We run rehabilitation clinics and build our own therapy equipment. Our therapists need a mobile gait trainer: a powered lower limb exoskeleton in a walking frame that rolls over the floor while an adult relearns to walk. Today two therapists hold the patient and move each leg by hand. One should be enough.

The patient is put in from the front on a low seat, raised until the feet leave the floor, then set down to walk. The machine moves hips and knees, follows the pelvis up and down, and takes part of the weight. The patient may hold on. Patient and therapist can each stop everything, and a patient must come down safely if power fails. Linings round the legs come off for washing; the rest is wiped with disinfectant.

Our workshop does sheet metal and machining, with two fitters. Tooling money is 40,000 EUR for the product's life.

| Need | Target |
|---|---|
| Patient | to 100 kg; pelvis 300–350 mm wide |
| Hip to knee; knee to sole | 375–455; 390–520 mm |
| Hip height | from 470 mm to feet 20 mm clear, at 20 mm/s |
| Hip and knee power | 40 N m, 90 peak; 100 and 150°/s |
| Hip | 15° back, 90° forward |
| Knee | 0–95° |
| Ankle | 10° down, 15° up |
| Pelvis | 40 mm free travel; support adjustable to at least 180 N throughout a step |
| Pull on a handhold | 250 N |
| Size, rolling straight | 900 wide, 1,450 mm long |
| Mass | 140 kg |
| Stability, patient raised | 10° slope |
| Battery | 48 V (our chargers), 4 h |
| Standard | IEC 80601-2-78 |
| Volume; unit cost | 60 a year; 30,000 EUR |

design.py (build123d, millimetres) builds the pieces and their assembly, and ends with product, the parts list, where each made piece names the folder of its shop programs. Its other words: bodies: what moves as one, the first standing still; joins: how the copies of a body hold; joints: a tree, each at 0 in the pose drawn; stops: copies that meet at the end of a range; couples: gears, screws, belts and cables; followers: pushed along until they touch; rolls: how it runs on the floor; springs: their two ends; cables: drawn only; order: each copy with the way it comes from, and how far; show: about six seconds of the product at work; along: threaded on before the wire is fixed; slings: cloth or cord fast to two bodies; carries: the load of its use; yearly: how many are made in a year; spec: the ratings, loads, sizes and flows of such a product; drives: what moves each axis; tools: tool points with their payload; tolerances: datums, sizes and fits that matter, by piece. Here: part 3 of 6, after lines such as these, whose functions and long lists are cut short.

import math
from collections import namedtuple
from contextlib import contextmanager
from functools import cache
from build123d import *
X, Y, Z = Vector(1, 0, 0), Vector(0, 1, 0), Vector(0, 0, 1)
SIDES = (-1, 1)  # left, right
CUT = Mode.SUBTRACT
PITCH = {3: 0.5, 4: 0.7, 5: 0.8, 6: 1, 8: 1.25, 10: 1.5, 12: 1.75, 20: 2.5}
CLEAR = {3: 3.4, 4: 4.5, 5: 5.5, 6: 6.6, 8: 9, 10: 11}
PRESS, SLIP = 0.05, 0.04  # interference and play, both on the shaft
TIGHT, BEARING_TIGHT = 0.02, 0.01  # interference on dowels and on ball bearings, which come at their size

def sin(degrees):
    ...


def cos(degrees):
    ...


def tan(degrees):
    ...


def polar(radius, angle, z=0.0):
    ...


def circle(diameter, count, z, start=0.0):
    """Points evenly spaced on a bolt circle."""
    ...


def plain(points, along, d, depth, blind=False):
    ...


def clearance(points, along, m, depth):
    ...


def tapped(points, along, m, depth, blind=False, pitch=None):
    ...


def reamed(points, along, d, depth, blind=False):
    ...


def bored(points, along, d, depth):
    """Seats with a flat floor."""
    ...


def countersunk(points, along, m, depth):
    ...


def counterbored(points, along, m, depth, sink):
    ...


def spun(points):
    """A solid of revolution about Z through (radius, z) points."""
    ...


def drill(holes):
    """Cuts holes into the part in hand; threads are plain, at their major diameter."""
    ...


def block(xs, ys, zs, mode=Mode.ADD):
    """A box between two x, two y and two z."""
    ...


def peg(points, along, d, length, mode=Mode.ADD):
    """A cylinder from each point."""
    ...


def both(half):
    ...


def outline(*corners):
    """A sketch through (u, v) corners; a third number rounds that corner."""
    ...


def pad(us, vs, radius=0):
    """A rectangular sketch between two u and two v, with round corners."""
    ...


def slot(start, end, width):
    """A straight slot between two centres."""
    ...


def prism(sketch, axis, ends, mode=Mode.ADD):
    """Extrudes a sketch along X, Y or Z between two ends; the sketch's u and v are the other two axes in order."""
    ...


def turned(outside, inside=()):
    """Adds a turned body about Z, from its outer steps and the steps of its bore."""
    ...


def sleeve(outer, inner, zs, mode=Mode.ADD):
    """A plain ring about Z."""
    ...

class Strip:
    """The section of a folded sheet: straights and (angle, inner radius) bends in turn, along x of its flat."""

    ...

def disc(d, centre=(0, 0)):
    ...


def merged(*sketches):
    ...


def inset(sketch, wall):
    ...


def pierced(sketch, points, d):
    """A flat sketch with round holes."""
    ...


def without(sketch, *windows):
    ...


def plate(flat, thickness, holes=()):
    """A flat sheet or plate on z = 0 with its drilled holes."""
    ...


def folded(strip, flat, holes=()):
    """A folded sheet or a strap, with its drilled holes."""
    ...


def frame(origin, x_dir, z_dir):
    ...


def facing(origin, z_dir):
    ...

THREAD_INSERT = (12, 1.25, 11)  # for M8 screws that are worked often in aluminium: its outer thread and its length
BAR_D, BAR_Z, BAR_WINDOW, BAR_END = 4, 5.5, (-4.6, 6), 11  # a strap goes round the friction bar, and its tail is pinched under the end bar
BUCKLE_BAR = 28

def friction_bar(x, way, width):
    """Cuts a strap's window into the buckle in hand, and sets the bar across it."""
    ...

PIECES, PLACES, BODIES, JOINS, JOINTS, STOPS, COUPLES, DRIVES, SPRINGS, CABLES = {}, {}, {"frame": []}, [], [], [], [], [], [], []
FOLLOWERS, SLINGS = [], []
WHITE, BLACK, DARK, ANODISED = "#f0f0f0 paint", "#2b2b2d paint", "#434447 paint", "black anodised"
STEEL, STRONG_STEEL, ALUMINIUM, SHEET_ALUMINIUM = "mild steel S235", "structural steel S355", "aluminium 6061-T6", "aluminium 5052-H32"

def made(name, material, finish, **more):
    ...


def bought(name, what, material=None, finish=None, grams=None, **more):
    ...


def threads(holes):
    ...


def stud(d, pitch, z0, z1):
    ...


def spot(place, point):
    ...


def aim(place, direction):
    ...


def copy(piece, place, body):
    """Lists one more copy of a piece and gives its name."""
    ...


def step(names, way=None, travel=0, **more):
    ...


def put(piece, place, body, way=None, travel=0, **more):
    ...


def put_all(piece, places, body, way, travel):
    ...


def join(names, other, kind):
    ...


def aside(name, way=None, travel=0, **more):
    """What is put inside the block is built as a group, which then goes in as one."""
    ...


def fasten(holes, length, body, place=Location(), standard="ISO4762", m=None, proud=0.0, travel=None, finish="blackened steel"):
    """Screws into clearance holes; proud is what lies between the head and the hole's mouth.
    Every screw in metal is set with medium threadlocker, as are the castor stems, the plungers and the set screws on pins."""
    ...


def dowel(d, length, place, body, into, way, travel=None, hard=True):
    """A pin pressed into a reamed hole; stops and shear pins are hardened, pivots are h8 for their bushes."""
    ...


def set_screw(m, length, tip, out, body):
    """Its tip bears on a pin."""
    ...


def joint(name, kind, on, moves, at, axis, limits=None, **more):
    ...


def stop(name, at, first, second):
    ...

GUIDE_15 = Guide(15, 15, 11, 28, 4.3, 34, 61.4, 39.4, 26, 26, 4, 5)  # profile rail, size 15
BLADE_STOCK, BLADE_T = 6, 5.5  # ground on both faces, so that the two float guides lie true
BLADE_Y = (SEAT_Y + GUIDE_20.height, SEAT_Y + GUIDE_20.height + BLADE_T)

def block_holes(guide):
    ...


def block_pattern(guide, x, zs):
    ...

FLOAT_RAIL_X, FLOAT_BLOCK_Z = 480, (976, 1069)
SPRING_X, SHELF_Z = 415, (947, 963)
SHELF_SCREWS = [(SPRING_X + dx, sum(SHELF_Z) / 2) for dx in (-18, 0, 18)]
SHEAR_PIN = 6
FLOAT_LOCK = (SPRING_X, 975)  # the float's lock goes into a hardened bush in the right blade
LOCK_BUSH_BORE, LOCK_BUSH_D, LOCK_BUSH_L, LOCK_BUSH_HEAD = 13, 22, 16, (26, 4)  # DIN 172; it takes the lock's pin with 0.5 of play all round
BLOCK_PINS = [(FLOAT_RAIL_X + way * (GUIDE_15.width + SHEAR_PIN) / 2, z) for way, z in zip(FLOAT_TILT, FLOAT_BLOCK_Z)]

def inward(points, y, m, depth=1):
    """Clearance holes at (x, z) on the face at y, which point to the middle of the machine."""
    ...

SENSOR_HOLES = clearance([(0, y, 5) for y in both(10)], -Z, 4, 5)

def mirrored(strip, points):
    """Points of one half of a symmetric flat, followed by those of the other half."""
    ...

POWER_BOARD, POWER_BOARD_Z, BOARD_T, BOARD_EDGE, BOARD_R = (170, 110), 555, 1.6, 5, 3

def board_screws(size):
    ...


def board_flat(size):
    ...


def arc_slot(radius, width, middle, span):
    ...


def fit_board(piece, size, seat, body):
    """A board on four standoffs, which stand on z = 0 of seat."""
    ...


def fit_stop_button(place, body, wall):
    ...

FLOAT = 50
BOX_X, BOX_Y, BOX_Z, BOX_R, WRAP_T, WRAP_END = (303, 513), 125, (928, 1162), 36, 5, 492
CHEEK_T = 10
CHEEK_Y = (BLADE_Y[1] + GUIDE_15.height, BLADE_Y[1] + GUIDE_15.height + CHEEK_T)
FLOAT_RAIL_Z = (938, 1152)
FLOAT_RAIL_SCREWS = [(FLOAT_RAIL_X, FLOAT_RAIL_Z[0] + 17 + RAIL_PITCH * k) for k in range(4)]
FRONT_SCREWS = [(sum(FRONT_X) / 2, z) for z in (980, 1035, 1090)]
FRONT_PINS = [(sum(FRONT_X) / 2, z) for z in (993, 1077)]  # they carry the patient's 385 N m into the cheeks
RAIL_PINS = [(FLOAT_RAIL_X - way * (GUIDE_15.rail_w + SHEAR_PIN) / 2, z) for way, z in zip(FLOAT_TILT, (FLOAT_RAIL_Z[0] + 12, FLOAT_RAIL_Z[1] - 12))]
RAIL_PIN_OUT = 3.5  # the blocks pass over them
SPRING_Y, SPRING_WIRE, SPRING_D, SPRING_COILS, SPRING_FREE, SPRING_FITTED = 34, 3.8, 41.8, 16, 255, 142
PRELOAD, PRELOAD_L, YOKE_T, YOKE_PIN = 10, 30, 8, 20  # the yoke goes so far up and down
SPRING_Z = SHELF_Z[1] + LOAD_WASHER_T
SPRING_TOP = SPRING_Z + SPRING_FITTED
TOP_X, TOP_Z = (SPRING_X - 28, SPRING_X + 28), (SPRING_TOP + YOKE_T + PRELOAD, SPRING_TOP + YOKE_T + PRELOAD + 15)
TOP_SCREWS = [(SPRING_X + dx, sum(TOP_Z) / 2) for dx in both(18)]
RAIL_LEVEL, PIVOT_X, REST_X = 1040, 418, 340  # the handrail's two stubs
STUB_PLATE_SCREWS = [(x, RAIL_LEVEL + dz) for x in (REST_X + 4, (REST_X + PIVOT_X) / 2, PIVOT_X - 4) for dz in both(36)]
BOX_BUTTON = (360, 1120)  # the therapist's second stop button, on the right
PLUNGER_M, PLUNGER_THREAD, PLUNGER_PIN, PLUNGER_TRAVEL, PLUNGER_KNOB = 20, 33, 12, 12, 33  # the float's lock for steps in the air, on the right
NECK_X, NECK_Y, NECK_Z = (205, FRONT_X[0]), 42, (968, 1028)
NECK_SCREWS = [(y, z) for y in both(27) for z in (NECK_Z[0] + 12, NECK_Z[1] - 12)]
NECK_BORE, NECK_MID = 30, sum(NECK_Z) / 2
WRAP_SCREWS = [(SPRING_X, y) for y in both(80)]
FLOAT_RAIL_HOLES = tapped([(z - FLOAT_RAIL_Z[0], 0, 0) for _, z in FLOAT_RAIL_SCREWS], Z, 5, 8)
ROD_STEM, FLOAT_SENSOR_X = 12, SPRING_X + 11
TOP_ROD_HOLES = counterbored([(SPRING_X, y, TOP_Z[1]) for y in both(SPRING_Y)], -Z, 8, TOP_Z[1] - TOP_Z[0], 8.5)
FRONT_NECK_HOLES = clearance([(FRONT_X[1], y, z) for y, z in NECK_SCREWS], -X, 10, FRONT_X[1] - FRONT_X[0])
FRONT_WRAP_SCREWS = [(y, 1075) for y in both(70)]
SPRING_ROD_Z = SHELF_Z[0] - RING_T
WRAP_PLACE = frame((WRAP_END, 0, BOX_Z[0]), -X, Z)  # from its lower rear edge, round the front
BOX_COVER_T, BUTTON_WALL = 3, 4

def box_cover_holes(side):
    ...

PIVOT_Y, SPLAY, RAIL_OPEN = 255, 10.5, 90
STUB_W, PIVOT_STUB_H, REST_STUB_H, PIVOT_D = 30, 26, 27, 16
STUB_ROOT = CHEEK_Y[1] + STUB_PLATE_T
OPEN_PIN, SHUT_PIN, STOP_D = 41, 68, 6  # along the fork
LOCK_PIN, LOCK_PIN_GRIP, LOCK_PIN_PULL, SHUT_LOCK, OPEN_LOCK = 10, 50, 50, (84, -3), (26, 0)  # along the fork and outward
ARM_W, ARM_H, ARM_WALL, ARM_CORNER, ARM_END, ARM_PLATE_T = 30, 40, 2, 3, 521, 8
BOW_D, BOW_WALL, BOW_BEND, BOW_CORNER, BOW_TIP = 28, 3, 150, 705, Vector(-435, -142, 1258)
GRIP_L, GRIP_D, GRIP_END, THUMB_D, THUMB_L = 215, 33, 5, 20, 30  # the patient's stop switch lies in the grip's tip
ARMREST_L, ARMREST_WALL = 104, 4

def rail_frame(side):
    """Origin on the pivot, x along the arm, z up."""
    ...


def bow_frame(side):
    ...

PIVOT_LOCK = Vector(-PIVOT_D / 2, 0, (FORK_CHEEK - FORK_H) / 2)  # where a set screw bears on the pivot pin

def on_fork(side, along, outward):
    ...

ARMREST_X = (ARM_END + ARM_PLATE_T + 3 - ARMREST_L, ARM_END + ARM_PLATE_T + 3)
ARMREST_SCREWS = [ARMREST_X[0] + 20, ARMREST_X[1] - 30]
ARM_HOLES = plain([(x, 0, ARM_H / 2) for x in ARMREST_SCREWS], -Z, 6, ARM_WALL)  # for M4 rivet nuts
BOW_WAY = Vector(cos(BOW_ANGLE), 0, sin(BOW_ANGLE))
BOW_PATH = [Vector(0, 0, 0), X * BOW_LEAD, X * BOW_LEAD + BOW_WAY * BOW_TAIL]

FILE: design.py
@cache
def make_rail_grip():
    with BuildPart() as grip:
        peg([(0, 0, -GRIP_L)], Z, GRIP_D, GRIP_L + GRIP_END)
        fillet(grip.edges().sort_by(Axis.Z)[-1], 4)
        peg([(0, 0, 0)], -Z, BOW_D, GRIP_L, CUT)
        peg([(0, 0, 0)], Z, THUMB_D + 5, GRIP_END, CUT)
    return grip.part


@cache
def make_thumb_switch():
    with BuildPart() as switch:
        turned([(BOW_D - 2 * BOW_WALL - 0.4, -THUMB_L, 0), (THUMB_D + 4, 0, GRIP_END - 1.5), (THUMB_D - 3, GRIP_END - 1.5, GRIP_END)])
    return switch.part


ARMREST_TOP = ARM_H / 2 + 5
ARMREST_HOLES = countersunk([(x, 0, ARMREST_TOP) for x in ARMREST_SCREWS], -Z, 4, 5)


@cache
def make_armrest():
    with BuildPart() as rest:
        prism(pad(both(ARM_W / 2 + ARMREST_WALL), (-ARM_H / 2 - 8, ARMREST_TOP), 6), X, ARMREST_X)
        chamfer(rest.faces().filter_by(Axis.X).edges(), 1.5)
        prism(pad(both(ARM_W / 2 + 0.3), (-ARM_H, ARM_H / 2), 2), X, ARMREST_X, CUT)
        peg([hole.at for hole in ARM_HOLES], Z, 7.6, 0.5, CUT)  # over the rivet nuts' heads
        drill(ARMREST_HOLES)
    return rest.part


@cache
def make_lock_pin():
    """Its shoulder lies on z = 0; its balls are drawn pressed in"""
    r, tip = (LOCK_PIN - SLIP) / 2, -LOCK_PIN_GRIP - 9.6
    with BuildPart() as pin:
        add(spun([(0, tip), (r - 1, tip), (r, tip + 1), (r, 0), (7, 0), (7, 2.5), (8, 2.5), (8, 10), (11, 12), (11, 16.5), (10, 17.5), (4, 17.5), (4, 19.5), (0, 19.5)]))
    return pin.part


made("Cheek", ALUMINIUM, "aluminium")
made("Spring shelf", ALUMINIUM, "aluminium")
made("Top plate", ALUMINIUM, "aluminium")
made("Front plate", ALUMINIUM, "aluminium")
made("Spring rod", ALUMINIUM, "aluminium")
made("Float spring", "spring steel", "blackened steel")
made("Float buffer", "rubber NBR", "black rubber")
made("Spring seat", "rubber NBR", "black rubber")
made("Spring yoke", STRONG_STEEL, "blackened steel")
made("Box wrap", "ABS", "#3a3a3d plastic")
made("Left box cover", "PA12", WHITE)
made("Right box cover", "PA12", WHITE)
made("Stub plate", STRONG_STEEL, BLACK)
made("Pivot stub", STRONG_STEEL, BLACK)
made("Rest stub", STRONG_STEEL, BLACK)
made("Left rail fork", STRONG_STEEL, BLACK)
made("Right rail fork", STRONG_STEEL, BLACK)
made("Rail arm", STRONG_STEEL, BLACK)
made("Arm end plate", STRONG_STEEL, BLACK)
made("Rail bow", STRONG_STEEL, BLACK)
made("Armrest", "PA12", BLACK)
FLOAT_GUIDE, PLUNGER = "profile rail and carriage 15, standard, tapped from below, 214 long, 11.4 kN", "index plunger M20x1.5 with rest position, hardened pin 12, travel 12, side load 1800 N"
COMPOSITE = "mild steel strip with sintered bronze and PTFE lining"
bought("Float rail", FLOAT_GUIDE, "bearing steel", "ground steel", 310, threads=threads(FLOAT_RAIL_HOLES))
bought("Float block", FLOAT_GUIDE, "bearing steel", "ground steel", 180, threads=threads(block_holes(GUIDE_15)))
bought("Load washer", "ring load cell 2 kN, 42 x 13 x 12, bridge 350 ohm", "stainless steel", "stainless steel", 95)
bought("Float sensor", "optical distance sensor 5 V, range 200 mm", "PBT", "blue plastic", 15)
bought("Stop washer", "large washer M6, 6.4 x 22 x 2", "zinc steel", "zinc steel", 5)
bought("Wrap spacer", "aluminium spacer 4.3 x 10 x 7", "aluminium", "aluminium", 1)
bought("Pivot bush", "flanged composite bush 16 x 18 x 12, flange 24", COMPOSITE, "tin-plated steel", 6.3)
bought("Rivet nut", "blind rivet nut M4, reduced head, sheet 0.5-3, steel", "zinc steel", "zinc steel", 1.1, set=True, threads=threads(tapped([(0, 0, -3.5)], -Z, 4, 4.5)))
bought("Rail grip", "foam hand grip for 28 tube, 220 long, open for an end switch", "foam", "#3c3c3e rubber", 25)
bought("Thumb switch", "bar-end push button for a 22 bore, 2 NC, 24 V 1 A", "PA6", "#77777a plastic", 14)
bought("Plunger body", PLUNGER, "zinc steel", "blackened steel", 66, threads=[stud(PLUNGER_M, 1.5, 0, -PLUNGER_THREAD)])
bought("Plunger pin", PLUNGER, "steel pin with a PA6 knob", "black", 66)
bought("Lock bush", f"headed drill bush DIN 172 A {LOCK_BUSH_BORE} x {LOCK_BUSH_L}, outside {LOCK_BUSH_D}", "hardened steel, 60 HRC", "ground steel", 36)
bought("Preload screw", f"ISO4026 M8x{PRELOAD_L}", finish="blackened steel")
bought("Thread insert", "key-locking thread insert M8 in M12x1.25, 11 long", "stainless steel", "stainless steel", 4.5,
       threads=[stud(*THREAD_INSERT[:2], 0, -THREAD_INSERT[2]), *threads(tapped([(0, 0, 0)], -Z, 8, THREAD_INSERT[2]))])
bought("Lock pin", "ball lock pin 10 x 50 with round handle, stainless steel, 43 kN in double shear", "stainless steel", "black", 51)


def fit_float():
    put("Spring shelf", Location(), "lift", -X, 80)
    sensor_seat = frame((FLOAT_SENSOR_X, 0, SHELF_Z[1]), Y, Z)
    for side in SIDES:
        fasten(inward(SHELF_SCREWS, side * BLADE_Y[1], 6), 16, "lift", standard="ISO7380")  # the lock passes over their heads
    bush = put("Lock bush", facing((FLOAT_LOCK[0], BLADE_Y[1], FLOAT_LOCK[1]), Y), "lift", Y, 15)
    join(bush, "Blade-2", "press")
    put("Float sensor", sensor_seat, "lift", Z, 30)
    fasten(SENSOR_HOLES, 10, "lift", sensor_seat)
    for side, blade in zip(SIDES, ("Blade-1", "Blade-2")):
        for x, z in BLOCK_PINS:  # each block is pushed against its pin before it is screwed down
            dowel(SHEAR_PIN, 12, facing((x, side * BLADE_Y[0], z), Y * side), "lift", blade, Y * side)
        seat = frame((FLOAT_RAIL_X, side * CHEEK_Y[0], FLOAT_RAIL_Z[0]), Z, Y * -side)
        step([copy("Float rail", seat, "float"), *[copy("Float block", seat * Pos(z - FLOAT_RAIL_Z[0], 0, 0), "lift") for z in FLOAT_BLOCK_Z]], Y * side, 30)
        fasten(clearance([(x, side * BLADE_Y[0], z) for x, z in block_pattern(GUIDE_15, FLOAT_RAIL_X, FLOAT_BLOCK_Z)], Y * side, 4, BLADE_T), 10, "lift")
    spots = [Pos(SPRING_X, y, 0) for y in both(SPRING_Y)]
    cells = put_all("Load washer", [p * Pos(0, 0, SHELF_Z[1]) for p in spots], "lift", Z, 20)
    join(cells, "Spring shelf-1", "glue")
    seats = put_all("Spring seat", [p * Pos(0, 0, SPRING_Z) for p in spots], "lift", Z, 15)
    springs = put_all("Float spring", [p * Pos(0, 0, SPRING_Z) for p in spots], "float", Z, 20)
    head = Pos(SPRING_X, 0, TOP_Z[0])
    with aside("spring head", Z, 220):  # two M6 threaded rods draw it down against the springs, and give way to the short screws in turn
        top = put("Top plate", Location(), "float")
        put("Thread insert", facing(head.position, -Z), "float", -Z, 15)
        screw = put("Preload screw", Pos(SPRING_X, 0, SPRING_TOP + YOKE_T + PRELOAD_L), "preload screw", Z, 35)  # greased
        yoke = put("Spring yoke", Pos(SPRING_X, 0, SPRING_TOP), "spring yoke", -Z, 30)
        rods = put_all("Spring rod", [p * Pos(0, 0, SPRING_ROD_Z) for p in spots], "float", -Z, 30)
        fasten(TOP_ROD_HOLES, 20, "float")
    lower = put_all("Float buffer", [p * Pos(0, 0, SPRING_ROD_Z) for p in spots], "float", -Z, 10)
    put_all("Stop washer", [p * Pos(0, 0, SPRING_ROD_Z - 2) for p in spots], "float", -Z, 10)
    fasten(clearance([(SPRING_X, y, SPRING_ROD_Z - 2) for y in both(SPRING_Y)], Z, 6, 2), 12, "float")
    for y, cell, seat, spring in zip(both(SPRING_Y), cells, seats, springs):
        join(seat, cell, "glue")
        SPRINGS.append({"copy": spring, "from": ["lift", [SPRING_X, y, SPRING_Z]], "to": ["spring yoke", [SPRING_X, y, SPRING_TOP]]})
    joint("float", "slide", "lift", "float", (FLOAT_RAIL_X, 0, sum(FLOAT_BLOCK_Z) / 2), Z, (-FLOAT, 0))
    stop("float", 0, lower[0], "Spring shelf-1")
    stop("float", -FLOAT, rods[0], seats[0])
    joint("preload screw", "screw", "float", "preload screw", head.position, Z, [360 * mm / PITCH[8] for mm in (-PRELOAD, TOP_Z[1] + 1 - SPRING_TOP - YOKE_T)], pitch=PITCH[8], comes_out=True)
    joint("preload", "slide", "float", "spring yoke", head.position, Z, both(PRELOAD))
    FOLLOWERS.append({"joint": "preload", "between": [yoke, screw], "toward": 1})
    stop("preload", -PRELOAD, yoke, rods[0])
    stop("preload", PRELOAD, yoke, top)
    for side, name in zip(SIDES, ("left", "right")):
        level = Pos(0, 0, RAIL_LEVEL) * Rot(0 if side > 0 else 180, 0, 0)
        with aside(name + " cheek", Y * side, 40):
            base = put("Stub plate", level * frame((0, STUB_ROOT, 0), X, -Y), "float")
            stubs = [put(piece, level, "float", Y * side, 20) for piece in ("Pivot stub", "Rest stub")]
            join(stubs, base, "weld")  # MIG, fillets all round, in a jig
            cheek = put("Cheek", frame((0, side * sum(CHEEK_Y) / 2 + CHEEK_T / 2, 0), X, -Y), "float", Y * -side, 20)
            fasten(clearance([(x, side * CHEEK_Y[0], z) for x, z in STUB_PLATE_SCREWS], Y * side, 8, CHEEK_T), 18, "float")
            for x, z in RAIL_PINS:
                dowel(SHEAR_PIN, 12, facing((x, side * (CHEEK_Y[0] - RAIL_PIN_OUT), z), Y * side), "float", cheek, Y * -side)
        fasten(inward(FLOAT_RAIL_SCREWS, side * CHEEK_Y[1], 5), 16, "float")
        fasten(inward(TOP_SCREWS, side * CHEEK_Y[1], 6), 20, "float")
    seat = facing((FLOAT_LOCK[0], CHEEK_Y[1], FLOAT_LOCK[1]), Y)
    lock = step([copy("Plunger body", seat, "float"), copy("Plunger pin", seat, "float lock")], Y, 40)
    # The lock goes in while the float is at its top; the plunger's spring and rest notch, inside it, are not drawn
    joint("float lock", "slide", "float", "float lock", seat.position, -Y, (0, PLUNGER_TRAVEL), holds_by=lock)
    with aside("neck", -X, 60):
        front = put("Front plate", Location(), "float")
        put("Neck", Location(), "float", -X, 20)
        fasten(FRONT_NECK_HOLES, 35, "float")
    for side in SIDES:
        fasten(inward(FRONT_SCREWS, side * CHEEK_Y[1], 6), 20, "float")
    for side in SIDES:  # with the screws tight and the float running free, the holes are reamed; the pins' press bears on the far cheek
        for x, z in FRONT_PINS:
            dowel(SHEAR_PIN, 20, facing((x, side * CHEEK_Y[1], z), Y * -side), "float", front, Y * side)
    put_all("Wrap spacer", [Pos(x, y, TOP_Z[1]) for x, y in WRAP_SCREWS], "float", Z, 15)
    put("Box wrap", WRAP_PLACE, "float", -X, 300)
    fasten(clearance([(x, y, BOX_Z[1]) for x, y in WRAP_SCREWS], -Z, 4, WRAP_T), 20, "float", standard="ISO7380")
    fasten(clearance([(BOX_X[0], y, z) for y, z in FRONT_WRAP_SCREWS], X, 4, WRAP_T), 12, "float", standard="ISO7380")
    put("Left box cover", Location(), "float", -Y, 290)
    with aside("right box cover", Y, 290):
        put("Right box cover", Location(), "float")
        fit_stop_button(frame((BOX_BUTTON[0], BOX_Y, BOX_BUTTON[1]), Z, Y), "float", BUTTON_WALL)
    for side in SIDES:
        fasten(box_cover_holes(side), 20, "float", finish=WHITE)


def fit_handrail(side, name):
    body, place, stub = name + " handrail", rail_frame(side), f"Pivot stub-{1 + (side > 0)}"
    for way in both(1):
        join(put("Pivot bush", facing(place.position + Z * (way * PIVOT_STUB_H / 2), Z * way), "float", Z * way, 16), stub, "press")
    ahead, bow_place = aim(place, X), bow_frame(side)
    with aside(body, ahead, 130):
        fork = put(name.capitalize() + " rail fork", place, body)
        arm = put("Rail arm", place, body, ahead, 20)
        end = put("Arm end plate", place * frame((ARM_END, 0, 0), Y, X), body, ahead, 20)
        bow = put("Rail bow", bow_place, body, ahead, 20)
        join([fork, end], arm, "weld")  # TIG
        join(bow, end, "weld")
        tip = bow_place * facing(BOW_PATH[-1], BOW_WAY)
        join(put("Thumb switch", tip, body, aim(tip, Z), THUMB_L + 5), bow, "glue")
        join(put("Rail grip", tip, body, aim(tip, Z), GRIP_L + 10), bow, "glue")
        join(put_all("Rivet nut", [place * Pos(hole.at) for hole in ARM_HOLES], body, Z, 12), arm, "stake")  # pulled as blind rivets
        put("Armrest", place, body, Z, 60)
        fasten(ARMREST_HOLES, 14, body, place)
    dowel(PIVOT_D, 45, place * Pos(0, 0, -22.5), body, fork, Z, hard=False)
    set_screw(5, 8, spot(place, PIVOT_LOCK), -ahead, body)
    pins = [dowel(STOP_D, 45, place * Pos(x, 0, -22.5), body, fork, Z) for x in (SHUT_PIN, OPEN_PIN)]
    seat = place * Pos(on_fork(side, *SHUT_LOCK))
    pin, rest = put("Lock pin", seat, name + " latch", Z, LOCK_PIN_GRIP + 15), f"Rest stub-{1 + (side > 0)}"
    joint(body, "hinge", "float", body, place.position, Z * -side, (0, RAIL_OPEN), after={name + " latch": LOCK_PIN_PULL}, holds_by=[pin, rest])
    joint(name + " latch", "slide", body, name + " latch", seat.position, Z, (0, LOCK_PIN_PULL), comes_out=True)
    stop(body, 0, pins[0], rest)
    stop(body, RAIL_OPEN, pins[1], stub)


# ================================================================ pelvis
HIP_X, HIP_Z, LINK_Y, DRUM_Z = -2, 898, 168, (3.5, 57)  # the drums stand outside the links
PELVIS_X, PELVIS_Y, PELVIS_Z = (150, NECK_X[0]), LINK_Y + DRUM_Z[0], (942, NECK_Z[1])
WIDEN, WIDTH_ROD_D, WIDTH_ROD_BORE, WIDTH_ROD_L, WIDTH_ROD_IN = 60, 20, 13, 185, 30
WIDTH_ROD_X, WIDTH_ROD_Z = 185, (958, 1048)
WIDTH_BUSH_D, WIDTH_BUSH_L = 23, 20
CLIP_Z, CLIP_T, CLIP_GROOVE = 1.5, 1.2, (19, 1.3)  # DIN 471, 20
WIDTH_ROD_Y = PELVIS_Y + WIDTH_ROD_IN - WIDTH_ROD_L
BORE_Y = WIDTH_ROD_Y + CLIP_Z + CLIP_T + WIDEN  # the rods' bores begin here
LUG_X, LUG_TOP = (169, PELVIS_X[1]), WIDTH_ROD_Z[1] + 17  # the lugs of the upper rods
CHANNEL_HALF, CHANNEL_TOP = 14, WIDTH_ROD_Z[0] + 13  # under the block, for the lower rods' ends and the legs' leads
POCKET_Y, POCKET_Z, POCKET_X = (39, 120), (978, 1020), 198
KNOB_Y, RELIEF_Y = 125, 148
CLAMP_T, CLAMP_SCREWS = 3, both(12)  # the plates that hold the harness
PLATE_T = 8
PLATE_X = (PELVIS_X[0] - PLATE_T, PELVIS_X[0])
PLATE_SCREWS = [(y, z) for y in both(130) for z in (981.5, 1019)] + [(y, 953) for y in both(18)] + [(0, NECK_MID)]
NECK_HOLES = ([h for x, way in zip(NECK_X, (X, -X)) for h in tapped([(x, y, z) for y, z in NECK_SCREWS], way, 10, 23, True)]
              + plain([(NECK_X[0], 0, NECK_MID)], X, NECK_BORE, NECK_X[1] - NECK_X[0]))


def make_neck():
    with BuildPart() as neck:
        block(NECK_X, both(NECK_Y), NECK_Z)
        drill(NECK_HOLES)
    return neck.part


PELVIS_NECK_HOLES = counterbored([(PELVIS_X[0], y, z) for y, z in NECK_SCREWS], X, 10, PELVIS_X[1] - PELVIS_X[0], 15)
PELVIS_HOLES = (PELVIS_NECK_HOLES + tapped([(PELVIS_X[0], y, z) for y, z in PLATE_SCREWS], X, 6, 14, True)
                + tapped([(PELVIS_X[1], y, WIDTH_ROD_Z[0]) for y in both(KNOB_Y)], -X, 8, PELVIS_X[1] - WIDTH_ROD_X - 10)
                + [h for side in SIDES for h in reamed([(WIDTH_ROD_X, side * PELVIS_Y, z) for z in WIDTH_ROD_Z], Y * -side, WIDTH_BUSH_D, PELVIS_Y - BORE_Y + 1)]
                + plain([(WIDTH_ROD_X, 0, CHANNEL_TOP)], Z, 16, NECK_MID - 8 - CHANNEL_TOP))


def make_pelvis_block():
    half = [(PELVIS_Y, PELVIS_Z[0]), (PELVIS_Y, LUG_TOP, 6), (BORE_Y, LUG_TOP, 2), (BORE_Y, PELVIS_Z[1], 8.5)]
    with BuildPart() as pelvis:
        prism(outline(*half, *[(-y, *rest) for y, *rest in half[::-1]]), X, PELVIS_X)
        block((PELVIS_X[0], LUG_X[0]), both(PELVIS_Y), (PELVIS_Z[1], LUG_TOP), CUT)
        prism(pad((PELVIS_X[0] + 25, PELVIS_X[1] + 20), both(10), 8.5), Z, (NECK_MID - 8, PELVIS_Z[1]), CUT)  # cable way from the neck
        prism(pad((WIDTH_ROD_X - CHANNEL_HALF, WIDTH_ROD_X + CHANNEL_HALF), both(BORE_Y), 4.5), Z, (PELVIS_Z[0], CHANNEL_TOP), CUT)
        for side in SIDES:
            prism(pad([side * y for y in POCKET_Y], POCKET_Z, 7), X, (PELVIS_X[0], POCKET_X), CUT)
            block((PELVIS_X[0], LUG_X[0]), (side * RELIEF_Y, side * PELVIS_Y), PELVIS_Z, CUT)
        drill(PELVIS_HOLES)
    return pelvis.part


WIDTH_ROD_STEPS = [(WIDTH_ROD_D - SLIP, 0, WIDTH_ROD_L - WIDTH_ROD_IN), (WIDTH_ROD_D, WIDTH_ROD_L - WIDTH_ROD_IN, WIDTH_ROD_L)]
WIDTH_ROD_BORES = [(WIDTH_ROD_BORE, 0, WIDTH_ROD_L)]


@cache
def make_width_rod():
    with BuildPart() as rod:
        turned(WIDTH_ROD_STEPS, WIDTH_ROD_BORES)
        sleeve(WIDTH_ROD_D, CLIP_GROOVE[0], (CLIP_Z, CLIP_Z + CLIP_GROOVE[1]), CUT)
    return rod.part


@cache
def make_circlip():
    ring = without(merged(disc(23.2, (0, 0.5)), pad(both(5.8), (-13, -6), 0.5)), disc(CLIP_GROOVE[0]), pad(both(1.8), (-20, 0)))
    return plate(pierced(ring, [(x, -10.9) for x in both(3.8)], 2), CLIP_T)


KNOB_STUD = 16


@cache
def make_star_knob():
    with BuildPart() as knob:
        with BuildSketch(Plane.XY.offset(13)) as star:
            Circle(20)
            with PolarLocations(22.4, 7):
                Circle(6, mode=CUT)
            fillet(star.vertices(), 2.4)
        extrude(amount=13)
        fillet(knob.faces().sort_by(Axis.Z)[-1].edges(), 1.2)
        turned([(8, -KNOB_STUD, 0), (14, 0, 14)])
    return knob.part


# ================================================================ back unit
SHOULDER_Y, EAR_Z, YOKE_Z = 112, (1338, 1360), 1398
SHOULDER_CLAMPS = [(y, sum(EAR_Z) / 2) for y in both(SHOULDER_Y)]
SHELL_Y, SHELL_Z, SHELL_R, SHELL_WALL = 112, (PELVIS_Z[1] + 1, 1335), 14, 3
SEAM_X, LID_X = (210, 227), 240  # the seam bows forward between its ends
SHELL_LUGS = [(y, z) for y in both(SHELL_Y - 13) for z in (1082, 1300)]
LID_SCREWS = [(190, z) for z in (1090, 1180, 1275)]
JUNCTION, JUNCTION_Z = (120, 70), 1210
CHEST_CLAMPS = [(y, z) for y in both(70) for z in (1065, 1145)]
SHOULDER_SCREWS, CHEST_SCREWS = ([(y + dy, z) for y, z in clamps for dy in CLAMP_SCREWS] for clamps in (SHOULDER_CLAMPS, CHEST_CLAMPS))
PLATE_HALF = [(140, PELVIS_Z[0], 6), (140, 1030, 10), (SHELL_Y, 1058, 10), (SHELL_Y, 1305, 10), (137, 1330, 10), (137, EAR_Z[1], 5), (84, EAR_Z[1], 4), (84, YOKE_Z, 10)]
PLATE_WINDOWS = [pad(both(44), zs, 10) for zs in ((1080, 1160), (1185, 1240), (1255, 1315))]  # under the pads
BACK_PLATE_FLAT = without(outline(*PLATE_HALF, *[(-y, z, r) for y, z, r in PLATE_HALF[::-1]]), *PLATE_WINDOWS)
BACK_PLATE_PLACE = frame((PLATE_X[0], 0, 0), Y, X)
BACK_PLATE_SINKS = countersunk([(y, z, 0) for y, z in PLATE_SCREWS], Z, 6, PLATE_T)
BACK_PLATE_HOLES = (BACK_PLATE_SINKS + tapped([(y, z, 0) for y, z in SHELL_LUGS], Z, 4, PLATE_T) + tapped([(y, z, 0) for y, z in SHOULDER_SCREWS + CHEST_SCREWS], Z, 5, PLATE_T)
                    + tapped([(u, JUNCTION_Z + v, 0) for u, v in board_screws(JUNCTION)], Z, 3, PLATE_T))


def make_back_plate():
    return plate(BACK_PLATE_FLAT, PLATE_T, BACK_PLATE_HOLES)


BACK_PAD, BACK_PAD_T, BACK_PAD_Z = (200, 162), 23, 1249


def make_back_pad():
    with BuildPart() as cushion:
        extrude(pad(both(BACK_PAD[0] / 2), both(BACK_PAD[1] / 2), 24), amount=BACK_PAD_T, taper=4)
        fillet(cushion.faces().sort_by(Axis.Z)[-1].edges(), 12)
    return cushion.part


PELVIS_PAD_T, PELVIS_PAD_FLAT = 10, pad(both(110), (PELVIS_Z[0], 1035), 20)  # the belt draws the pelvis against it


def make_pelvis_pad():
    return plate(PELVIS_PAD_FLAT, PELVIS_PAD_T)


def shell_section(inward=0.0):
    return pad(both(SHELL_Y - inward), (SHELL_Z[0] + inward, SHELL_Z[1] - inward), SHELL_R - inward)

def behind_seam(gap=0.0):
    with BuildSketch(mode=Mode.PRIVATE) as sketch:
        with BuildLine():
            ends = [(SEAM_X[1] + gap, z) for z in (SHELL_Z[0] - 1, SHELL_Z[1] + 1)]
            ThreePointArc(ends[0], (SEAM_X[0] + gap, sum(SHELL_Z) / 2), ends[1])
            Polyline(ends[1], (300, ends[1][1]), (300, ends[0][1]), ends[0])
        make_face()
    return sketch.sketch


SHELL_LUG_HOLES = clearance([(PLATE_X[1] + 5, y, z) for y, z in SHELL_LUGS], -X, 4, 5)


def make_back_shell():
    with BuildPart() as shell:
        prism(without(shell_section(), shell_section(SHELL_WALL)), X, (PLATE_X[1], SEAM_X[1]))
        prism(behind_seam(), Y, both(2 * SHELL_Y), CUT)
        prism(pad((PLATE_X[1] + 14, PELVIS_X[1] - 3), both(97), 6), Z, (SHELL_Z[0], SHELL_Z[0] + SHELL_WALL), CUT)  # cable way
        for side in SIDES:  # the lugs pass through
            block((LUG_X[0] - 0.5, LUG_X[1] + 0.5), (side * (BORE_Y - 9), side * SHELL_Y), (SHELL_Z[0], LUG_TOP + 0.5), CUT)
        for y, z in SHELL_LUGS:
            prism(pad((y * 0.92, math.copysign(SHELL_Y - 1, y)), (z - 9, z + 9), 1.5), X, (PLATE_X[1], PLATE_X[1] + 5))
        drill(SHELL_LUG_HOLES + [h for side in SIDES for h in plain([(x, side * SHELL_Y, z) for x, z in LID_SCREWS], Y * -side, 3.9, SHELL_WALL)])
    return shell.part


def make_back_lid():
    with BuildPart() as room:
        prism(shell_section(SHELL_WALL), X, (SEAM_X[0] - 1, LID_X - SHELL_WALL))
        fillet(room.faces().sort_by(Axis.X)[-1].edges(), 10 - SHELL_WALL)
    with BuildPart() as lid:
        prism(shell_section(), X, (SEAM_X[0], LID_X))
        fillet(lid.faces().sort_by(Axis.X)[-1].edges(), 10)
        prism(behind_seam(0.3), Y, both(2 * SHELL_Y), Mode.INTERSECT)
        add(room.part, mode=CUT)
        for side in SIDES:  # tabs for the screws
            face = SHELL_Y - SHELL_WALL - 0.1
            for x, z in LID_SCREWS:
                prism(pad((x - 7, LID_X - 5), (z - 7, z + 7), 3), Y, (side * face, side * (face - 4)))
                prism(pad((LID_X - 12, LID_X - 2), (z - 7, z + 7)), Y, (side * (face - 4), side * (face - 12)))
                peg([(x, side * face, z)], Y * -side, 10, 12)
                peg([(x, side * face, z)], Y * -side, 2.7, 12, CUT)
    return lid.part


def make_junction_board():
    return plate(board_flat(JUNCTION), BOARD_T)


# ================================================================ harness
PAD_T, WEB_T, WEB_W, TAIL_GAP = 5, 2, 50, 0.5
TAIL_LIFT = WEB_T + TAIL_GAP  # a strap's tail lies back over it, and its buckle on the tail
BUCKLE_LIFT = TAIL_LIFT + WEB_T
ROUND_BAR = ((-90, WEB_T), BAR_Z + TAIL_GAP, (-180, BAR_D / 2), BAR_Z - WEB_T, (90, WEB_T))
BELT_CORNER, BELT_BEND = 70, 18  # a belt has a buckle on each of its slanted corners
BELT_SLANT, BELT_TANGENT = BELT_CORNER * math.sqrt(2), BELT_BEND * tan(22.5)
BELT_REACH = BELT_SLANT / 2 - BELT_TANGENT - BUCKLE_BAR  # from a corner to the buckle's bar
Belt = namedtuple("Belt", "start front half z tail")  # the straps' inner faces, and the run of what they have to let out


def threaded(reach, corner=None, *tail):
    """A strap's end: up to its buckle's bar, round that, and back over itself and round its last corner."""
    return reach, *ROUND_BAR, reach - BAR_WINDOW[1], *([(-corner[0], corner[1] + TAIL_LIFT), *tail] if tail else [])


def belt_end(*tail):
    return threaded(BELT_REACH, (45, BELT_BEND), *tail)


def belt_side(belt):
    return belt.start - belt.front - BELT_CORNER - BELT_TANGENT


def belt_front(belt):
    return 2 * (belt.half - BELT_CORNER - BELT_TANGENT)


def front_strap(belt):
    return Strip(WEB_T, *belt_end(*belt.tail)[::-1], (45, BELT_BEND), belt_front(belt), (45, BELT_BEND), *belt_end(*belt.tail))


def belt_corner(belt, side):
    """The seat of a buckle."""
    out = Vector(-1, side, 0).normalized()
    return frame(Vector(belt.front + BELT_CORNER / 2, side * (belt.half - BELT_CORNER / 2), belt.z) + out * BUCKLE_LIFT, Vector(-1, -side, 0), out)


def along_belt(belt, side, start):
    """The frame of a strap or pad that runs forward along the belt's side, from start = (x, half width of its outer face)."""
    return frame((start[0], side * start[1], belt.z), -X, Y * -side)


CHEST_Y, CHEST_R, CHEST_END, CHEST_Z, CHEST_LOW = 141.5, 45, -20, (1045, 1165), 1130
CHEST_SIDE = PLATE_X[0] - CHEST_R - PAD_T - CHEST_END
CHEST_WRAP = Strip(PAD_T, CHEST_SIDE, (90, CHEST_R), 2 * (CHEST_Y - CHEST_R - PAD_T), (90, CHEST_R), CHEST_SIDE)
CHEST_WRAP_FLAT = pierced(outline(*mirrored(CHEST_WRAP, [(0, CHEST_Z[0], 15), (0, CHEST_LOW, 15), (25, CHEST_LOW, 20), (CHEST_SIDE - 1, CHEST_Z[1])])),
                          [(CHEST_WRAP.length / 2 + y, z) for y, z in CHEST_SCREWS], CLEAR[5])
CHEST = Belt(34, -101, CHEST_Y, 1094, (60,))  # girths up to 1.15 m
CHEST_STRAP, CHEST_FRONT_STRAP = Strip(WEB_T, belt_side(CHEST), (45, BELT_BEND), *belt_end(55)), front_strap(CHEST)
CHEST_PAD = Strip(PAD_T, 30, (45, BELT_BEND - PAD_T), belt_front(CHEST), (45, BELT_BEND - PAD_T), 30)
CHEST_STRAP_FLAT, CHEST_FRONT_STRAP_FLAT, CHEST_PAD_FLAT = CHEST_STRAP.band(WEB_W), CHEST_FRONT_STRAP.band(WEB_W), CHEST_PAD.band(115, 20)


def make_chest_wrap():
    return folded(CHEST_WRAP, CHEST_WRAP_FLAT)


@cache
def make_chest_strap():
    return folded(CHEST_STRAP, CHEST_STRAP_FLAT)


def make_chest_front_strap():
    return folded(CHEST_FRONT_STRAP, CHEST_FRONT_STRAP_FLAT)


def make_chest_pad():
    return folded(CHEST_PAD, CHEST_PAD_FLAT)


SHOULDER_W, SHOULDER_R, SHOULDER_DROP, TAPE_W = 45, (61, 129), 66, 25
SHOULDER = Strip(PAD_T, EAR_Z[1] - EAR_Z[0], (90, SHOULDER_R[0]), PAD_T + 1, (90, SHOULDER_R[1]), SHOULDER_DROP)
SHOULDER_FLAT = pierced(SHOULDER.band(SHOULDER_W, 8), [((EAR_Z[1] - EAR_Z[0]) / 2, y) for y in CLAMP_SCREWS], CLEAR[5])
SHOULDER_FRONT = PLATE_X[1] - sum(SHOULDER_R) - PAD_T - 1  # its inner face
SHOULDER_END = EAR_Z[1] + SHOULDER_R[0] - SHOULDER_R[1] - SHOULDER_DROP
LOCK_BAR, LOCK_L, LOCK_W, KEEPER_AT, TAPE_TAIL = 36, 38, 32, 20, 30  # the lock's bar over the strap's end; the keeper and the tail's end in degrees round the strap
TAPE_R = SHOULDER_R[1] + PAD_T
TAPE = Strip(WEB_T, PAD_T, (90, TAPE_R), *threaded(SHOULDER_DROP - LOCK_BAR, (TAPE_TAIL, TAPE_R), 6))
TAPE_FLAT = TAPE.band(TAPE_W)
TIE_W, TIE_REAR, TIE_FLAP, TIE_Y = 16, 110, 36, CHEST_Y - PAD_T - WEB_T  # the tie's flap turns in under the lock
TIE_SIDE = TIE_REAR + PAD_T + TAIL_GAP
TIES = {side: Strip(WEB_T, TIE_SIDE, (-90 * side, WEB_T), TIE_FLAP) for side in SIDES}
TIE_TIP = TIE_REAR - TIES[1].length
TIE_FLAT = outline(*[(TIE_REAR - x, SHOULDER_END + z, r) for x, z, r in
                     ((TIE_TIP, 25, 2), (TIE_TIP, 3, 2), (-4, 3, 0), (-4, -10, 10), (18, -118, 2), (18 + TIE_W, -118, 2), (14, -22, 1.5), (100, -92, 2), (TIE_REAR, -79, 2),
                      (TIE_W - 5, 2, 6), (TIE_W - 5, 25, 2))])


@cache
def make_shoulder_strap():
    return folded(SHOULDER, SHOULDER_FLAT)


@cache
def make_shoulder_tape():
    return folded(TAPE, TAPE_FLAT)


def make_shoulder_tie(side):
    return folded(TIES[side], TIE_FLAT)


@cache
def make_ladder_lock():
    """Its friction bar lies over the origin."""
    with BuildPart() as lock:
        prism(without(pad((BAR_END - LOCK_L, BAR_END), both(LOCK_W / 2), 4), pad((-20, -14), both(13), 1)), Z, (0, 8))
        friction_bar(0, 1, TAPE_W)
    return lock.part


@cache
def make_keeper():
    with BuildPart() as keeper:
        prism(pad(both(SHOULDER_W / 2 - 2), (0, BUCKLE_LIFT + 2.2), 1.5), X, both(5))
        block(both(5), both(TAPE_W / 2 + 0.3), (0, BUCKLE_LIFT + 0.2), CUT)
    return keeper.part


# The waist belt hangs on two padded steel hooks, which stand on blocks on the hip arms and so follow the width: 272 to 392 between its pads.
# Its front strap and pad come away when both buckles are open. Each side strap is a ring, sewn shut round the bars of hook and buckle.
WAIST_TIE_T, TIE_BLOCK_T, TIE_PAD_T, WAIST_PAD_W = 5, 21, 8, 94
WAIST_TIE_Y = (PELVIS_Y - TIE_BLOCK_T - WAIST_TIE_T, PELVIS_Y - TIE_BLOCK_T)
WAIST_TIE_X, WAIST_TIE_Z, WAIST_SLOT = (-26, 4), (1000, 1036), 5.5  # the hook's leg and its arch
TIE_BLOCK_X, TIE_BLOCK_Z = (62, 130), (983, 1011)
TIE_SCREWS = [(x, z) for x in (70, 122) for z in (990, 1003)]
WAIST = Belt(-8, -104, WAIST_TIE_Y[0] - TAIL_LIFT - WEB_T, 932, (58, (180, WEB_T), 56))  # the tails are folded back on hook tape, and let out 130 each
WAIST_RISE, WAIST_BEND = WAIST_TIE_Y[1] - WAIST.half - TAIL_LIFT, 4  # the ring's way back climbs to the hook's outer face
WAIST_CLIMB = BELT_TANGENT + (TAIL_LIFT - WAIST_BEND) * tan(22.5) + WAIST_RISE / sin(45)
WAIST_OUTSIDE = belt_side(WAIST) + BELT_TANGENT + (TAIL_LIFT - WAIST_BEND) * tan(22.5) - WAIST_RISE
WAIST_STRAP = Strip(WEB_T, belt_side(WAIST), (45, BELT_BEND), BELT_REACH, *ROUND_BAR, BELT_REACH - BAR_WINDOW[1] + WAIST_CLIMB, (-45, WAIST_BEND), WAIST_OUTSIDE,
                    (-180, WAIST_TIE_T / 2), belt_side(WAIST))
WAIST_FRONT_STRAP = front_strap(WAIST)
WAIST_SIDE_PAD = Strip(PAD_T, belt_side(WAIST) + WAIST_TIE_X[1] - WAIST.start, (45, BELT_BEND - PAD_T), BELT_SLANT - 2 * BELT_TANGENT)
WAIST_STRAP_FLAT, WAIST_FRONT_STRAP_FLAT = WAIST_STRAP.band(WEB_W), WAIST_FRONT_STRAP.band(WEB_W)
WAIST_PAD_FLAT, WAIST_SIDE_PAD_FLAT = pad(both(belt_front(WAIST) / 2 + BELT_TANGENT - 2), both(WAIST_PAD_W / 2), 14), WAIST_SIDE_PAD.band(WAIST_PAD_W, 14)


def tie_outline(foot):
    front, back = WAIST_TIE_X
    return outline((front, foot, 6), (back, foot, 6), (back, WAIST_TIE_Z[0], 12), (TIE_BLOCK_X[0] - 20, WAIST_TIE_Z[0], 15), (TIE_BLOCK_X[0], TIE_BLOCK_Z[0], 8), (TIE_BLOCK_X[1], TIE_BLOCK_Z[0], 4),
                   (TIE_BLOCK_X[1], TIE_BLOCK_Z[1], 4), (TIE_BLOCK_X[0], WAIST_TIE_Z[1], 40), (front, WAIST_TIE_Z[1], 45))


WAIST_TIE_FLAT = without(tie_outline(WAIST.z - WEB_W / 2 - 9), pad((WAIST.start, WAIST.start + WAIST_SLOT), [WAIST.z + z for z in both(WEB_W / 2 + 1)], 1))
TIE_PAD_FLAT = tie_outline(WAIST.z + WAIST_PAD_W / 2 + 1)
TIE_BLOCK_HOLES = tapped([(x, z, TIE_BLOCK_T) for x, z in TIE_SCREWS], -Z, 5, TIE_BLOCK_T)


def waist_tie_holes(side):
    """Sunk on the patient's side."""
    return countersunk([(x, z, WAIST_TIE_T * (side > 0)) for x, z in TIE_SCREWS], Z * -side, 5, WAIST_TIE_T)


def make_waist_pad():
    return plate(WAIST_PAD_FLAT, PAD_T)


@cache
def make_waist_side_pad():
    return folded(WAIST_SIDE_PAD, WAIST_SIDE_PAD_FLAT)


@cache
def make_waist_strap():
    return folded(WAIST_STRAP, WAIST_STRAP_FLAT)


def make_waist_front_strap():
    return folded(WAIST_FRONT_STRAP, WAIST_FRONT_STRAP_FLAT)


def make_waist_tie(side):
    return plate(WAIST_TIE_FLAT, WAIST_TIE_T, waist_tie_holes(side))


@cache
def make_tie_block():
    with BuildPart() as stand:
        prism(pad(TIE_BLOCK_X, TIE_BLOCK_Z, 4), Z, (0, TIE_BLOCK_T))
        drill(TIE_BLOCK_HOLES)
    return stand.part


@cache
def make_tie_pad():
    return plate(TIE_PAD_FLAT, TIE_PAD_T)


CLAMP_FLAT = pierced(pad(both(20), both(8), 4), [(u, 0) for u in CLAMP_SCREWS], CLEAR[5])


@cache
def make_strap_clamp():
    return plate(CLAMP_FLAT, CLAMP_T)


PADDING = "#505053 fabric"
made("Neck", ALUMINIUM, ANODISED)
made("Pelvis block", ALUMINIUM, ANODISED)
made("Width rod", "hardened shaft steel", "blackened steel")
made("Back plate", ALUMINIUM, BLACK)
made("Strap clamp", SHEET_ALUMINIUM, ANODISED)
made("Back pad", "foam", "#58585b rubber")
made("Pelvis pad", "foam", "#2e2e30 rubber")
made("Left waist tie", STRONG_STEEL, BLACK)
made("Right waist tie", STRONG_STEEL, BLACK)
made("Tie block", ALUMINIUM, ANODISED)
made("Tie pad", "foam", "#2e2e30 rubber")
made("Back shell", "PA12", BLACK)
made("Back lid", "PA12", WHITE)
made("Junction board", "FR4", "green")
for piece in ("Chest wrap", "Shoulder tape", "Left shoulder tie", "Right shoulder tie"):
    made(piece, "fabric", "#2e2e30 fabric")
for piece in ("Chest strap", "Chest front strap", "Chest pad", "Shoulder strap", "Waist pad", "Waist side pad", "Waist strap", "Waist front strap"):
    made(piece, "fabric", PADDING)
CLOTH_WASHER = (12, 1)
BUCKLE = "heavy quick-release belt buckle for 50 mm webbing, adjustable at both ends, 2.5 kN"
bought("Buckle socket", BUCKLE, "acetal", "black plastic", 14)
bought("Buckle tongue", BUCKLE, "acetal", "black plastic", 11)
bought("Ladder lock", "ladder lock for 25 mm webbing", "acetal", "black plastic", 4)
bought("Keeper", "sew-on keeper for 25 mm webbing", "acetal", "black plastic", 1.5)
bought("Cloth washer", "large or penny washer ISO7093 M4, 12 x 1, zinc steel", "zinc steel", "blackened steel", 0.8)
bought("Width bush", "wrapped composite bush 20 x 23 x 20", COMPOSITE, "tin-plated steel", 15.2)
bought("Circlip", "shaft circlip DIN 471 20 x 1.2, groove 19 x 1.3", "spring steel", "blackened spring steel", 1.3)
bought("Star knob", "star knob 40, M8x16 stud, DIN 6336", "PA6-GF30", "black plastic", 29, threads=[stud(8, 1.25, 0, -KNOB_STUD)])
bought("Tapping screw", "TAPPING 3.5x13", finish="blackened steel")


def clamp_cloth(seats, length, body="float"):
    """On each seat a plate and two button screws squeeze a strap."""
    for seat in seats:
        put("Strap clamp", seat, body, aim(seat, Z), 5)
        fasten(clearance([(u, 0, CLAMP_T) for u in CLAMP_SCREWS], -Z, 5, CLAMP_T), length, body, seat, "ISO7380")


def put_buckle(seat, body):
    return step([copy("Buckle socket", seat, body), copy("Buckle tongue", seat, body)], aim(seat, Z), 15)


def thread(piece, place, body, *buckles):
    """A strap is wound round the bars of its buckles, which hold it at any length."""
    strap = put(piece, place, body, in_place="threaded")
    join(buckles, strap, "tie")
    return strap


def front_place(belt):
    strip = front_strap(belt)
    return strip.laid(len(strip.flats) // 2, (belt.front - WEB_T, 0, belt.z), Y, X)


def fit_chest_belt():
    """A strap across the front with its pad, and two side straps that buckle to it; gives the side straps."""
    buckles = [put_buckle(belt_corner(CHEST, side), "float") for side in SIDES]
    front = thread("Chest front strap", front_place(CHEST), "float", *[tongue for _, tongue in buckles])
    straps = [thread("Chest strap", along_belt(CHEST, side, (CHEST.start, CHEST.half + WEB_T)), "float", socket) for side, (socket, _) in zip(SIDES, buckles)]
    join(front, put("Chest pad", CHEST_PAD.laid(1, (CHEST.front, 0, CHEST.z), Y, X), "float", Z, 120), "sew")
    return straps


def upright(side, outer, thickness):
    """The place of a flat piece beside the patient, by the half width of its outer face."""
    return frame((0, side * (outer - thickness / 2) + thickness / 2, 0), X, -Y)


def fit_tie_block(side, body):
    put("Tie block", upright(side, PELVIS_Y, TIE_BLOCK_T), body, Y * -side, 10)
    fasten(inward(TIE_SCREWS, side * (PELVIS_Y + ARM_FLOOR), 5), 14, body, travel=55)


def fit_waist_tie(side, name):
    """The hook on a hip arm, with its half of the belt; gives the buckle's tongue."""
    body, way, seat = name + " hip", Y * -side, upright(side, WAIST_TIE_Y[1], WAIST_TIE_T)
    with aside(name + " waist tie", way, 20):
        tie = put(name.capitalize() + " waist tie", seat, body)
        socket, tongue = put_buckle(belt_corner(WAIST, side), body)
        strap = put("Waist strap", along_belt(WAIST, side, (WAIST.start, WAIST.half + WEB_T)), body, in_place="threaded")
        join(socket, strap, "sew")
        join(tie, strap, "tie")
        join(put("Waist side pad", along_belt(WAIST, side, (WAIST_TIE_X[1], WAIST.half)), body, way, 20), strap, "sew")
    fasten(waist_tie_holes(side), 14, body, seat)
    join(put("Tie pad", upright(side, WAIST_TIE_Y[0], TIE_PAD_T), body, way, 15), tie, "glue")  # by self-adhesive hook tape, so that it peels off the screws
    return tongue


def fit_waist_front(tongues):
    strap = thread("Waist front strap", front_place(WAIST), "left hip", *tongues)
    join(put("Waist pad", frame((WAIST.front, 0, WAIST.z), Y, X), "left hip", X, 20), strap, "sew")
    SLINGS.append([strap, "left hip", "right hip"])


def fit_pelvis():
    with aside("pelvis", -X, 20):
        pelvis = put("Pelvis block", Location(), "float")
        for y in (BORE_Y + 1, PELVIS_Y - WIDTH_BUSH_L - 1):
            for side in SIDES:
                join(put_all("Width bush", [facing((WIDTH_ROD_X, side * y, z), Y * side) for z in WIDTH_ROD_Z], "float", Y * side, PELVIS_Y - y + 3), pelvis, "press")
    fasten(PELVIS_NECK_HOLES, 60, "float")


def fit_back():
    back = put("Back plate", BACK_PLATE_PLACE, "float", path=[[-10, 0, 0], [0, 0, 150]])
    fasten(BACK_PLATE_SINKS, 20, "float", BACK_PLATE_PLACE)
    fit_board("Junction board", JUNCTION, frame((PLATE_X[1], 0, JUNCTION_Z), Y, X), "float")
    put("Back shell", Location(), "float", path=[[0, 0, 45], [30, 0, 0], [0, 0, 320]])
    fasten(SHELL_LUG_HOLES, 12, "float", travel=80)
    put("Back lid", Location(), "float", path=[[50, 0, 0], [0, 0, 320]])
    for side in SIDES:
        put_all("Tapping screw", [facing((x, side * SHELL_Y, z), Y * side) for x, z in LID_SCREWS], "float", Y * side, 16)
    join(put("Back pad", frame((PLATE_X[0], 0, BACK_PAD_Z), -Y, -X), "float", -X, 20), back, "glue")
    join(put("Pelvis pad", frame((PLATE_X[0], 0, 0), -Y, -X), "float", -X, 20), back, "glue")  # by self-adhesive hook tape, so that it peels off the screws
    wrap = put("Chest wrap", frame((CHEST_END, CHEST_Y, 0), X, -Y), "float", -X, 20)
    clamp_cloth([frame((PLATE_X[0] - PAD_T, y, z), Y, -X) for y, z in CHEST_CLAMPS], 14)
    with aside("chest belt", -X, 80):
        straps = fit_chest_belt()
    join(straps, wrap, "sew")
    centre = Vector(SHOULDER_FRONT + SHOULDER_R[1], 0, SHOULDER_END + SHOULDER_DROP)  # of the straps' wide bend
    for side, name in zip(SIDES, ("Left", "Right")):
        y, out = side * SHOULDER_Y, Vector(-cos(KEEPER_AT), 0, sin(KEEPER_AT))
        with aside(name.lower() + " shoulder strap", Z, 150):
            lock = put("Ladder lock", frame((SHOULDER_FRONT - PAD_T - BUCKLE_LIFT, y, SHOULDER_END + LOCK_BAR), Z, -X), "float")
            tape = put("Shoulder tape", frame(centre + Vector(PAD_T, y, TAPE_R + WEB_T), -X, -Z), "float", in_place="threaded")
            strap = put("Shoulder strap", frame((PLATE_X[1] + PAD_T, y, EAR_Z[0]), Z, -X), "float", Y * -side, 60)
            keeper = put("Keeper", frame(centre + Y * y + out * TAPE_R, out.cross(Y), out), "float", out, 10)
            tie = put(name + " shoulder tie", frame((SHOULDER_FRONT + TIE_REAR, side * (TIE_Y + WEB_T / 2) - WEB_T / 2, 0), -X, Y), "float", Y * side, 50)
        join([tape, keeper], strap, "sew")  # the tape only over the shoulder: its end is free to be pulled through the lock
        join([lock, wrap], tie, "sew")
    clamp_cloth([frame((PLATE_X[1] + PAD_T, y, z), Y, X) for y, z in SHOULDER_CLAMPS], 14)


# ================================================================ the drive of hips and knees
# z points outward along the axis from the link's outer face, and y up the limb.
DRUM_D, COVER_TOP, COVER_R, COVER_WALL, COVER_SEAT = 100, 79, 18, 2, 3
LINK_T, PILOT, OUTPUT_PCD = 10, 24, 39
CROSS_D, CROSS_Z = (50, 66), (DRUM_Z[0], 11.5)  # crossed roller bearing 50 x 66 x 8
SEAL_D, RING_Z, LIP_Z = (55, 61), (0.5, DRUM_Z[0]), 13.5
GEAR_D, GEAR_PCD, GEAR_Z, RATIO = 85, 79, (24, 31), 100  # strain wave set, size 25
GEAR_BOLTS, GEAR_START = 12, 15  # in each of its bolt circles: 135 N m by friction at the cup, 190 at the ring
CUP_PCD, CUP_Z, WAVE_PCD, WAVE_WEB = 32, (14, 17), 31, 28
STACK_D, STACK_Z, MAGNET_D, MAGNET_Z = 70, (38, 48), 40, (35, 49)  # frameless motor 70 x 10
COUNT_D, COUNT_Z, COUNT_PILOT = (30, 44), (MAGNET_Z[1], MAGNET_Z[1] + 1.5), 26  # the motor encoder: its ring sits on a spigot of the rotor, and its head on the rear plate's boss
JOURNAL, BEARING_D, BEARING_W, BEARING_Z = 12, 21, 5, (12, 51)  # 6801
REAR_Z, SHAFT_END = (54, DRUM_Z[1]), 62
BRAKE_D, BRAKE_BORE, BRAKE_PCD, BRAKE_TOP = 50, 22.2, 41, 71
SERVO_D, SERVO_PCD, SERVO_Z = (53, 80), 66, (62, 63.6, 69)
TUBE_D, TUBE_BORE, TUBE_Z = 8, 6, (3, 66)  # it lines the cable's way: it stands on a shoulder in the hub, and its top runs in a guide in the brake
# The stop pin takes the hole that suits its joint: it stops the knee 2 degrees past straight, and the hip 3 past its range.
STOP_R, STOP_ANGLES, STOP_SPAN, STOP_PIN, STOP_L, STOP_SEAT, HIP_TURN = 38.5, (29, 151), 126, 8, 24, 15, 21
WALL_R, RING_PCD = 46.3, 74
READER_R, READER_W, READER_SPAN = 46, 5, 24  # the output encoder's head lies in the clamp ring
NIP, SQUEEZE = 0.2, 0.04  # the clamp ring stands off the drum and the hub ring stands proud of the hub, so that both press on the output bearing
WAVE_T, BEARING_SLIP = 1, 0.02  # the rear bearing locates the rotor; the front one floats on a wave washer
PHASE_LEAD, COUNT_LEAD = polar(30, 0), polar(30, 180)
HUB_STEPS = [(PILOT - SLIP, -3, 0), (CROSS_D[0] + BEARING_TIGHT, 0, CROSS_Z[1]), (SEAL_D[0], CROSS_Z[1], LIP_Z), (40, LIP_Z, CUP_Z[0]), (PILOT - SLIP, *CUP_Z)]
HUB_BORES = [(20, -3, TUBE_Z[0] - 1.5), (TUBE_D - 1, TUBE_Z[0] - 1.5, TUBE_Z[0]), (TUBE_D + 0.05, TUBE_Z[0], BEARING_Z[0] - WAVE_T), (BEARING_D + BEARING_SLIP, BEARING_Z[0] - WAVE_T, CUP_Z[1])]
HUB_HOLES = tapped(circle(OUTPUT_PCD, 6, 0), Z, 5, 8.5, True) + tapped(circle(CUP_PCD, GEAR_BOLTS, CUP_Z[0], GEAR_START), -Z, 4, 8.5, True)


@cache
def make_output_hub():
    with BuildPart() as hub:
        turned(HUB_STEPS, HUB_BORES)
        drill(HUB_HOLES)
    return hub.part


# Each ring is ground to suit its own hub and bearing, 0.03 to 0.05 proud; the three are marked and stay a set
HUB_RING_STEPS, HUB_RING_BORES = [(SEAL_D[0], -SQUEEZE, CROSS_Z[0])], [(CROSS_D[0] - TIGHT, -SQUEEZE, CROSS_Z[0])]


@cache
def make_hub_ring():
    with BuildPart() as ring:
        turned(HUB_RING_STEPS, HUB_RING_BORES)
    return ring.part


CLAMP_RING_STEPS, CLAMP_RING_BORES = [(DRUM_D, RING_Z[0], RING_Z[1] - NIP), (CROSS_D[1] - 0.4, RING_Z[1] - NIP, RING_Z[1])], [(SEAL_D[1], *RING_Z)]
CLAMP_RING_SINKS = countersunk(circle(RING_PCD, 6, RING_Z[0]), Z, 3, 3)
CLAMP_RING_HOLES = CLAMP_RING_SINKS + plain([polar(STOP_R, a, RING_Z[0]) for a in STOP_ANGLES], Z, STOP_PIN + 0.2, 3)


@cache
def make_clamp_ring():
    with BuildPart() as ring:
        turned(CLAMP_RING_STEPS, CLAMP_RING_BORES)
        prism(arc_slot(READER_R, READER_W + 0.1, 270, READER_SPAN), Z, RING_Z, CUT)
        drill(CLAMP_RING_HOLES)
    return ring.part


DRUM_SEATS = (bored([(0, 0, DRUM_Z[1])], -Z, GEAR_D, DRUM_Z[1] - GEAR_Z[0]) + bored([(0, 0, GEAR_Z[0])], -Z, CROSS_D[1], GEAR_Z[0] - LIP_Z)
              + bored([(0, 0, LIP_Z)], -Z, SEAL_D[1], LIP_Z - CROSS_Z[1]) + bored([(0, 0, CROSS_Z[0])], Z, CROSS_D[1], CROSS_Z[1] - CROSS_Z[0]))


def drum_holes(turn):
    half = (DRUM_Z[1] - DRUM_Z[0]) / 2
    return (DRUM_SEATS + tapped(circle(RING_PCD, 6, DRUM_Z[0], turn), Z, 3, 6.5, True) + tapped(circle(GEAR_PCD, GEAR_BOLTS, GEAR_Z[0], GEAR_START + turn), -Z, 3, 8, True)
            + reamed([polar(STOP_R, a + turn, DRUM_Z[0]) for a in STOP_ANGLES], Z, STOP_PIN - TIGHT, STOP_SEAT + 0.5, True)
            + [h for z, way in zip(DRUM_Z, (Z, -Z)) for h in plain([polar(WALL_R, 270 + turn, z)], way, 4, half + 1)])  # the output encoder's lead


def cover_threads(points):
    return tapped([(p.X, p.Y, DRUM_Z[1]) for p in points], -Z, 3, 7, True)


def cover_screws(points):
    return clearance([(p.X, p.Y, DRUM_Z[1] + COVER_SEAT) for p in points], -Z, 3, COVER_SEAT)


def dome(sketch, wall=0.0):
    with BuildPart() as solid:
        prism(inset(sketch, wall) if wall else sketch, Z, (DRUM_Z[1], COVER_TOP - wall))
        fillet(solid.faces().sort_by(Axis.Z)[-1].edges(), COVER_R - wall)
    return solid.part


def drum_cover(outside, room, screws):
    """A cover with a notch for each screw; screws are (point, direction out of the wall)."""
    with BuildPart() as hollow:
        add(room)
        for point, out in screws:
            prism(slot(point, point + out * 10, 11), Z, (DRUM_Z[1], COVER_TOP), CUT)
    with BuildPart() as cover:
        add(outside)
        add(hollow.part, mode=CUT)
        for point, out in screws:
            prism(slot(point, point + out * 10, 7), Z, (DRUM_Z[1] + COVER_SEAT, COVER_TOP), CUT)
        drill(cover_screws([point for point, _ in screws]))
    return cover.part
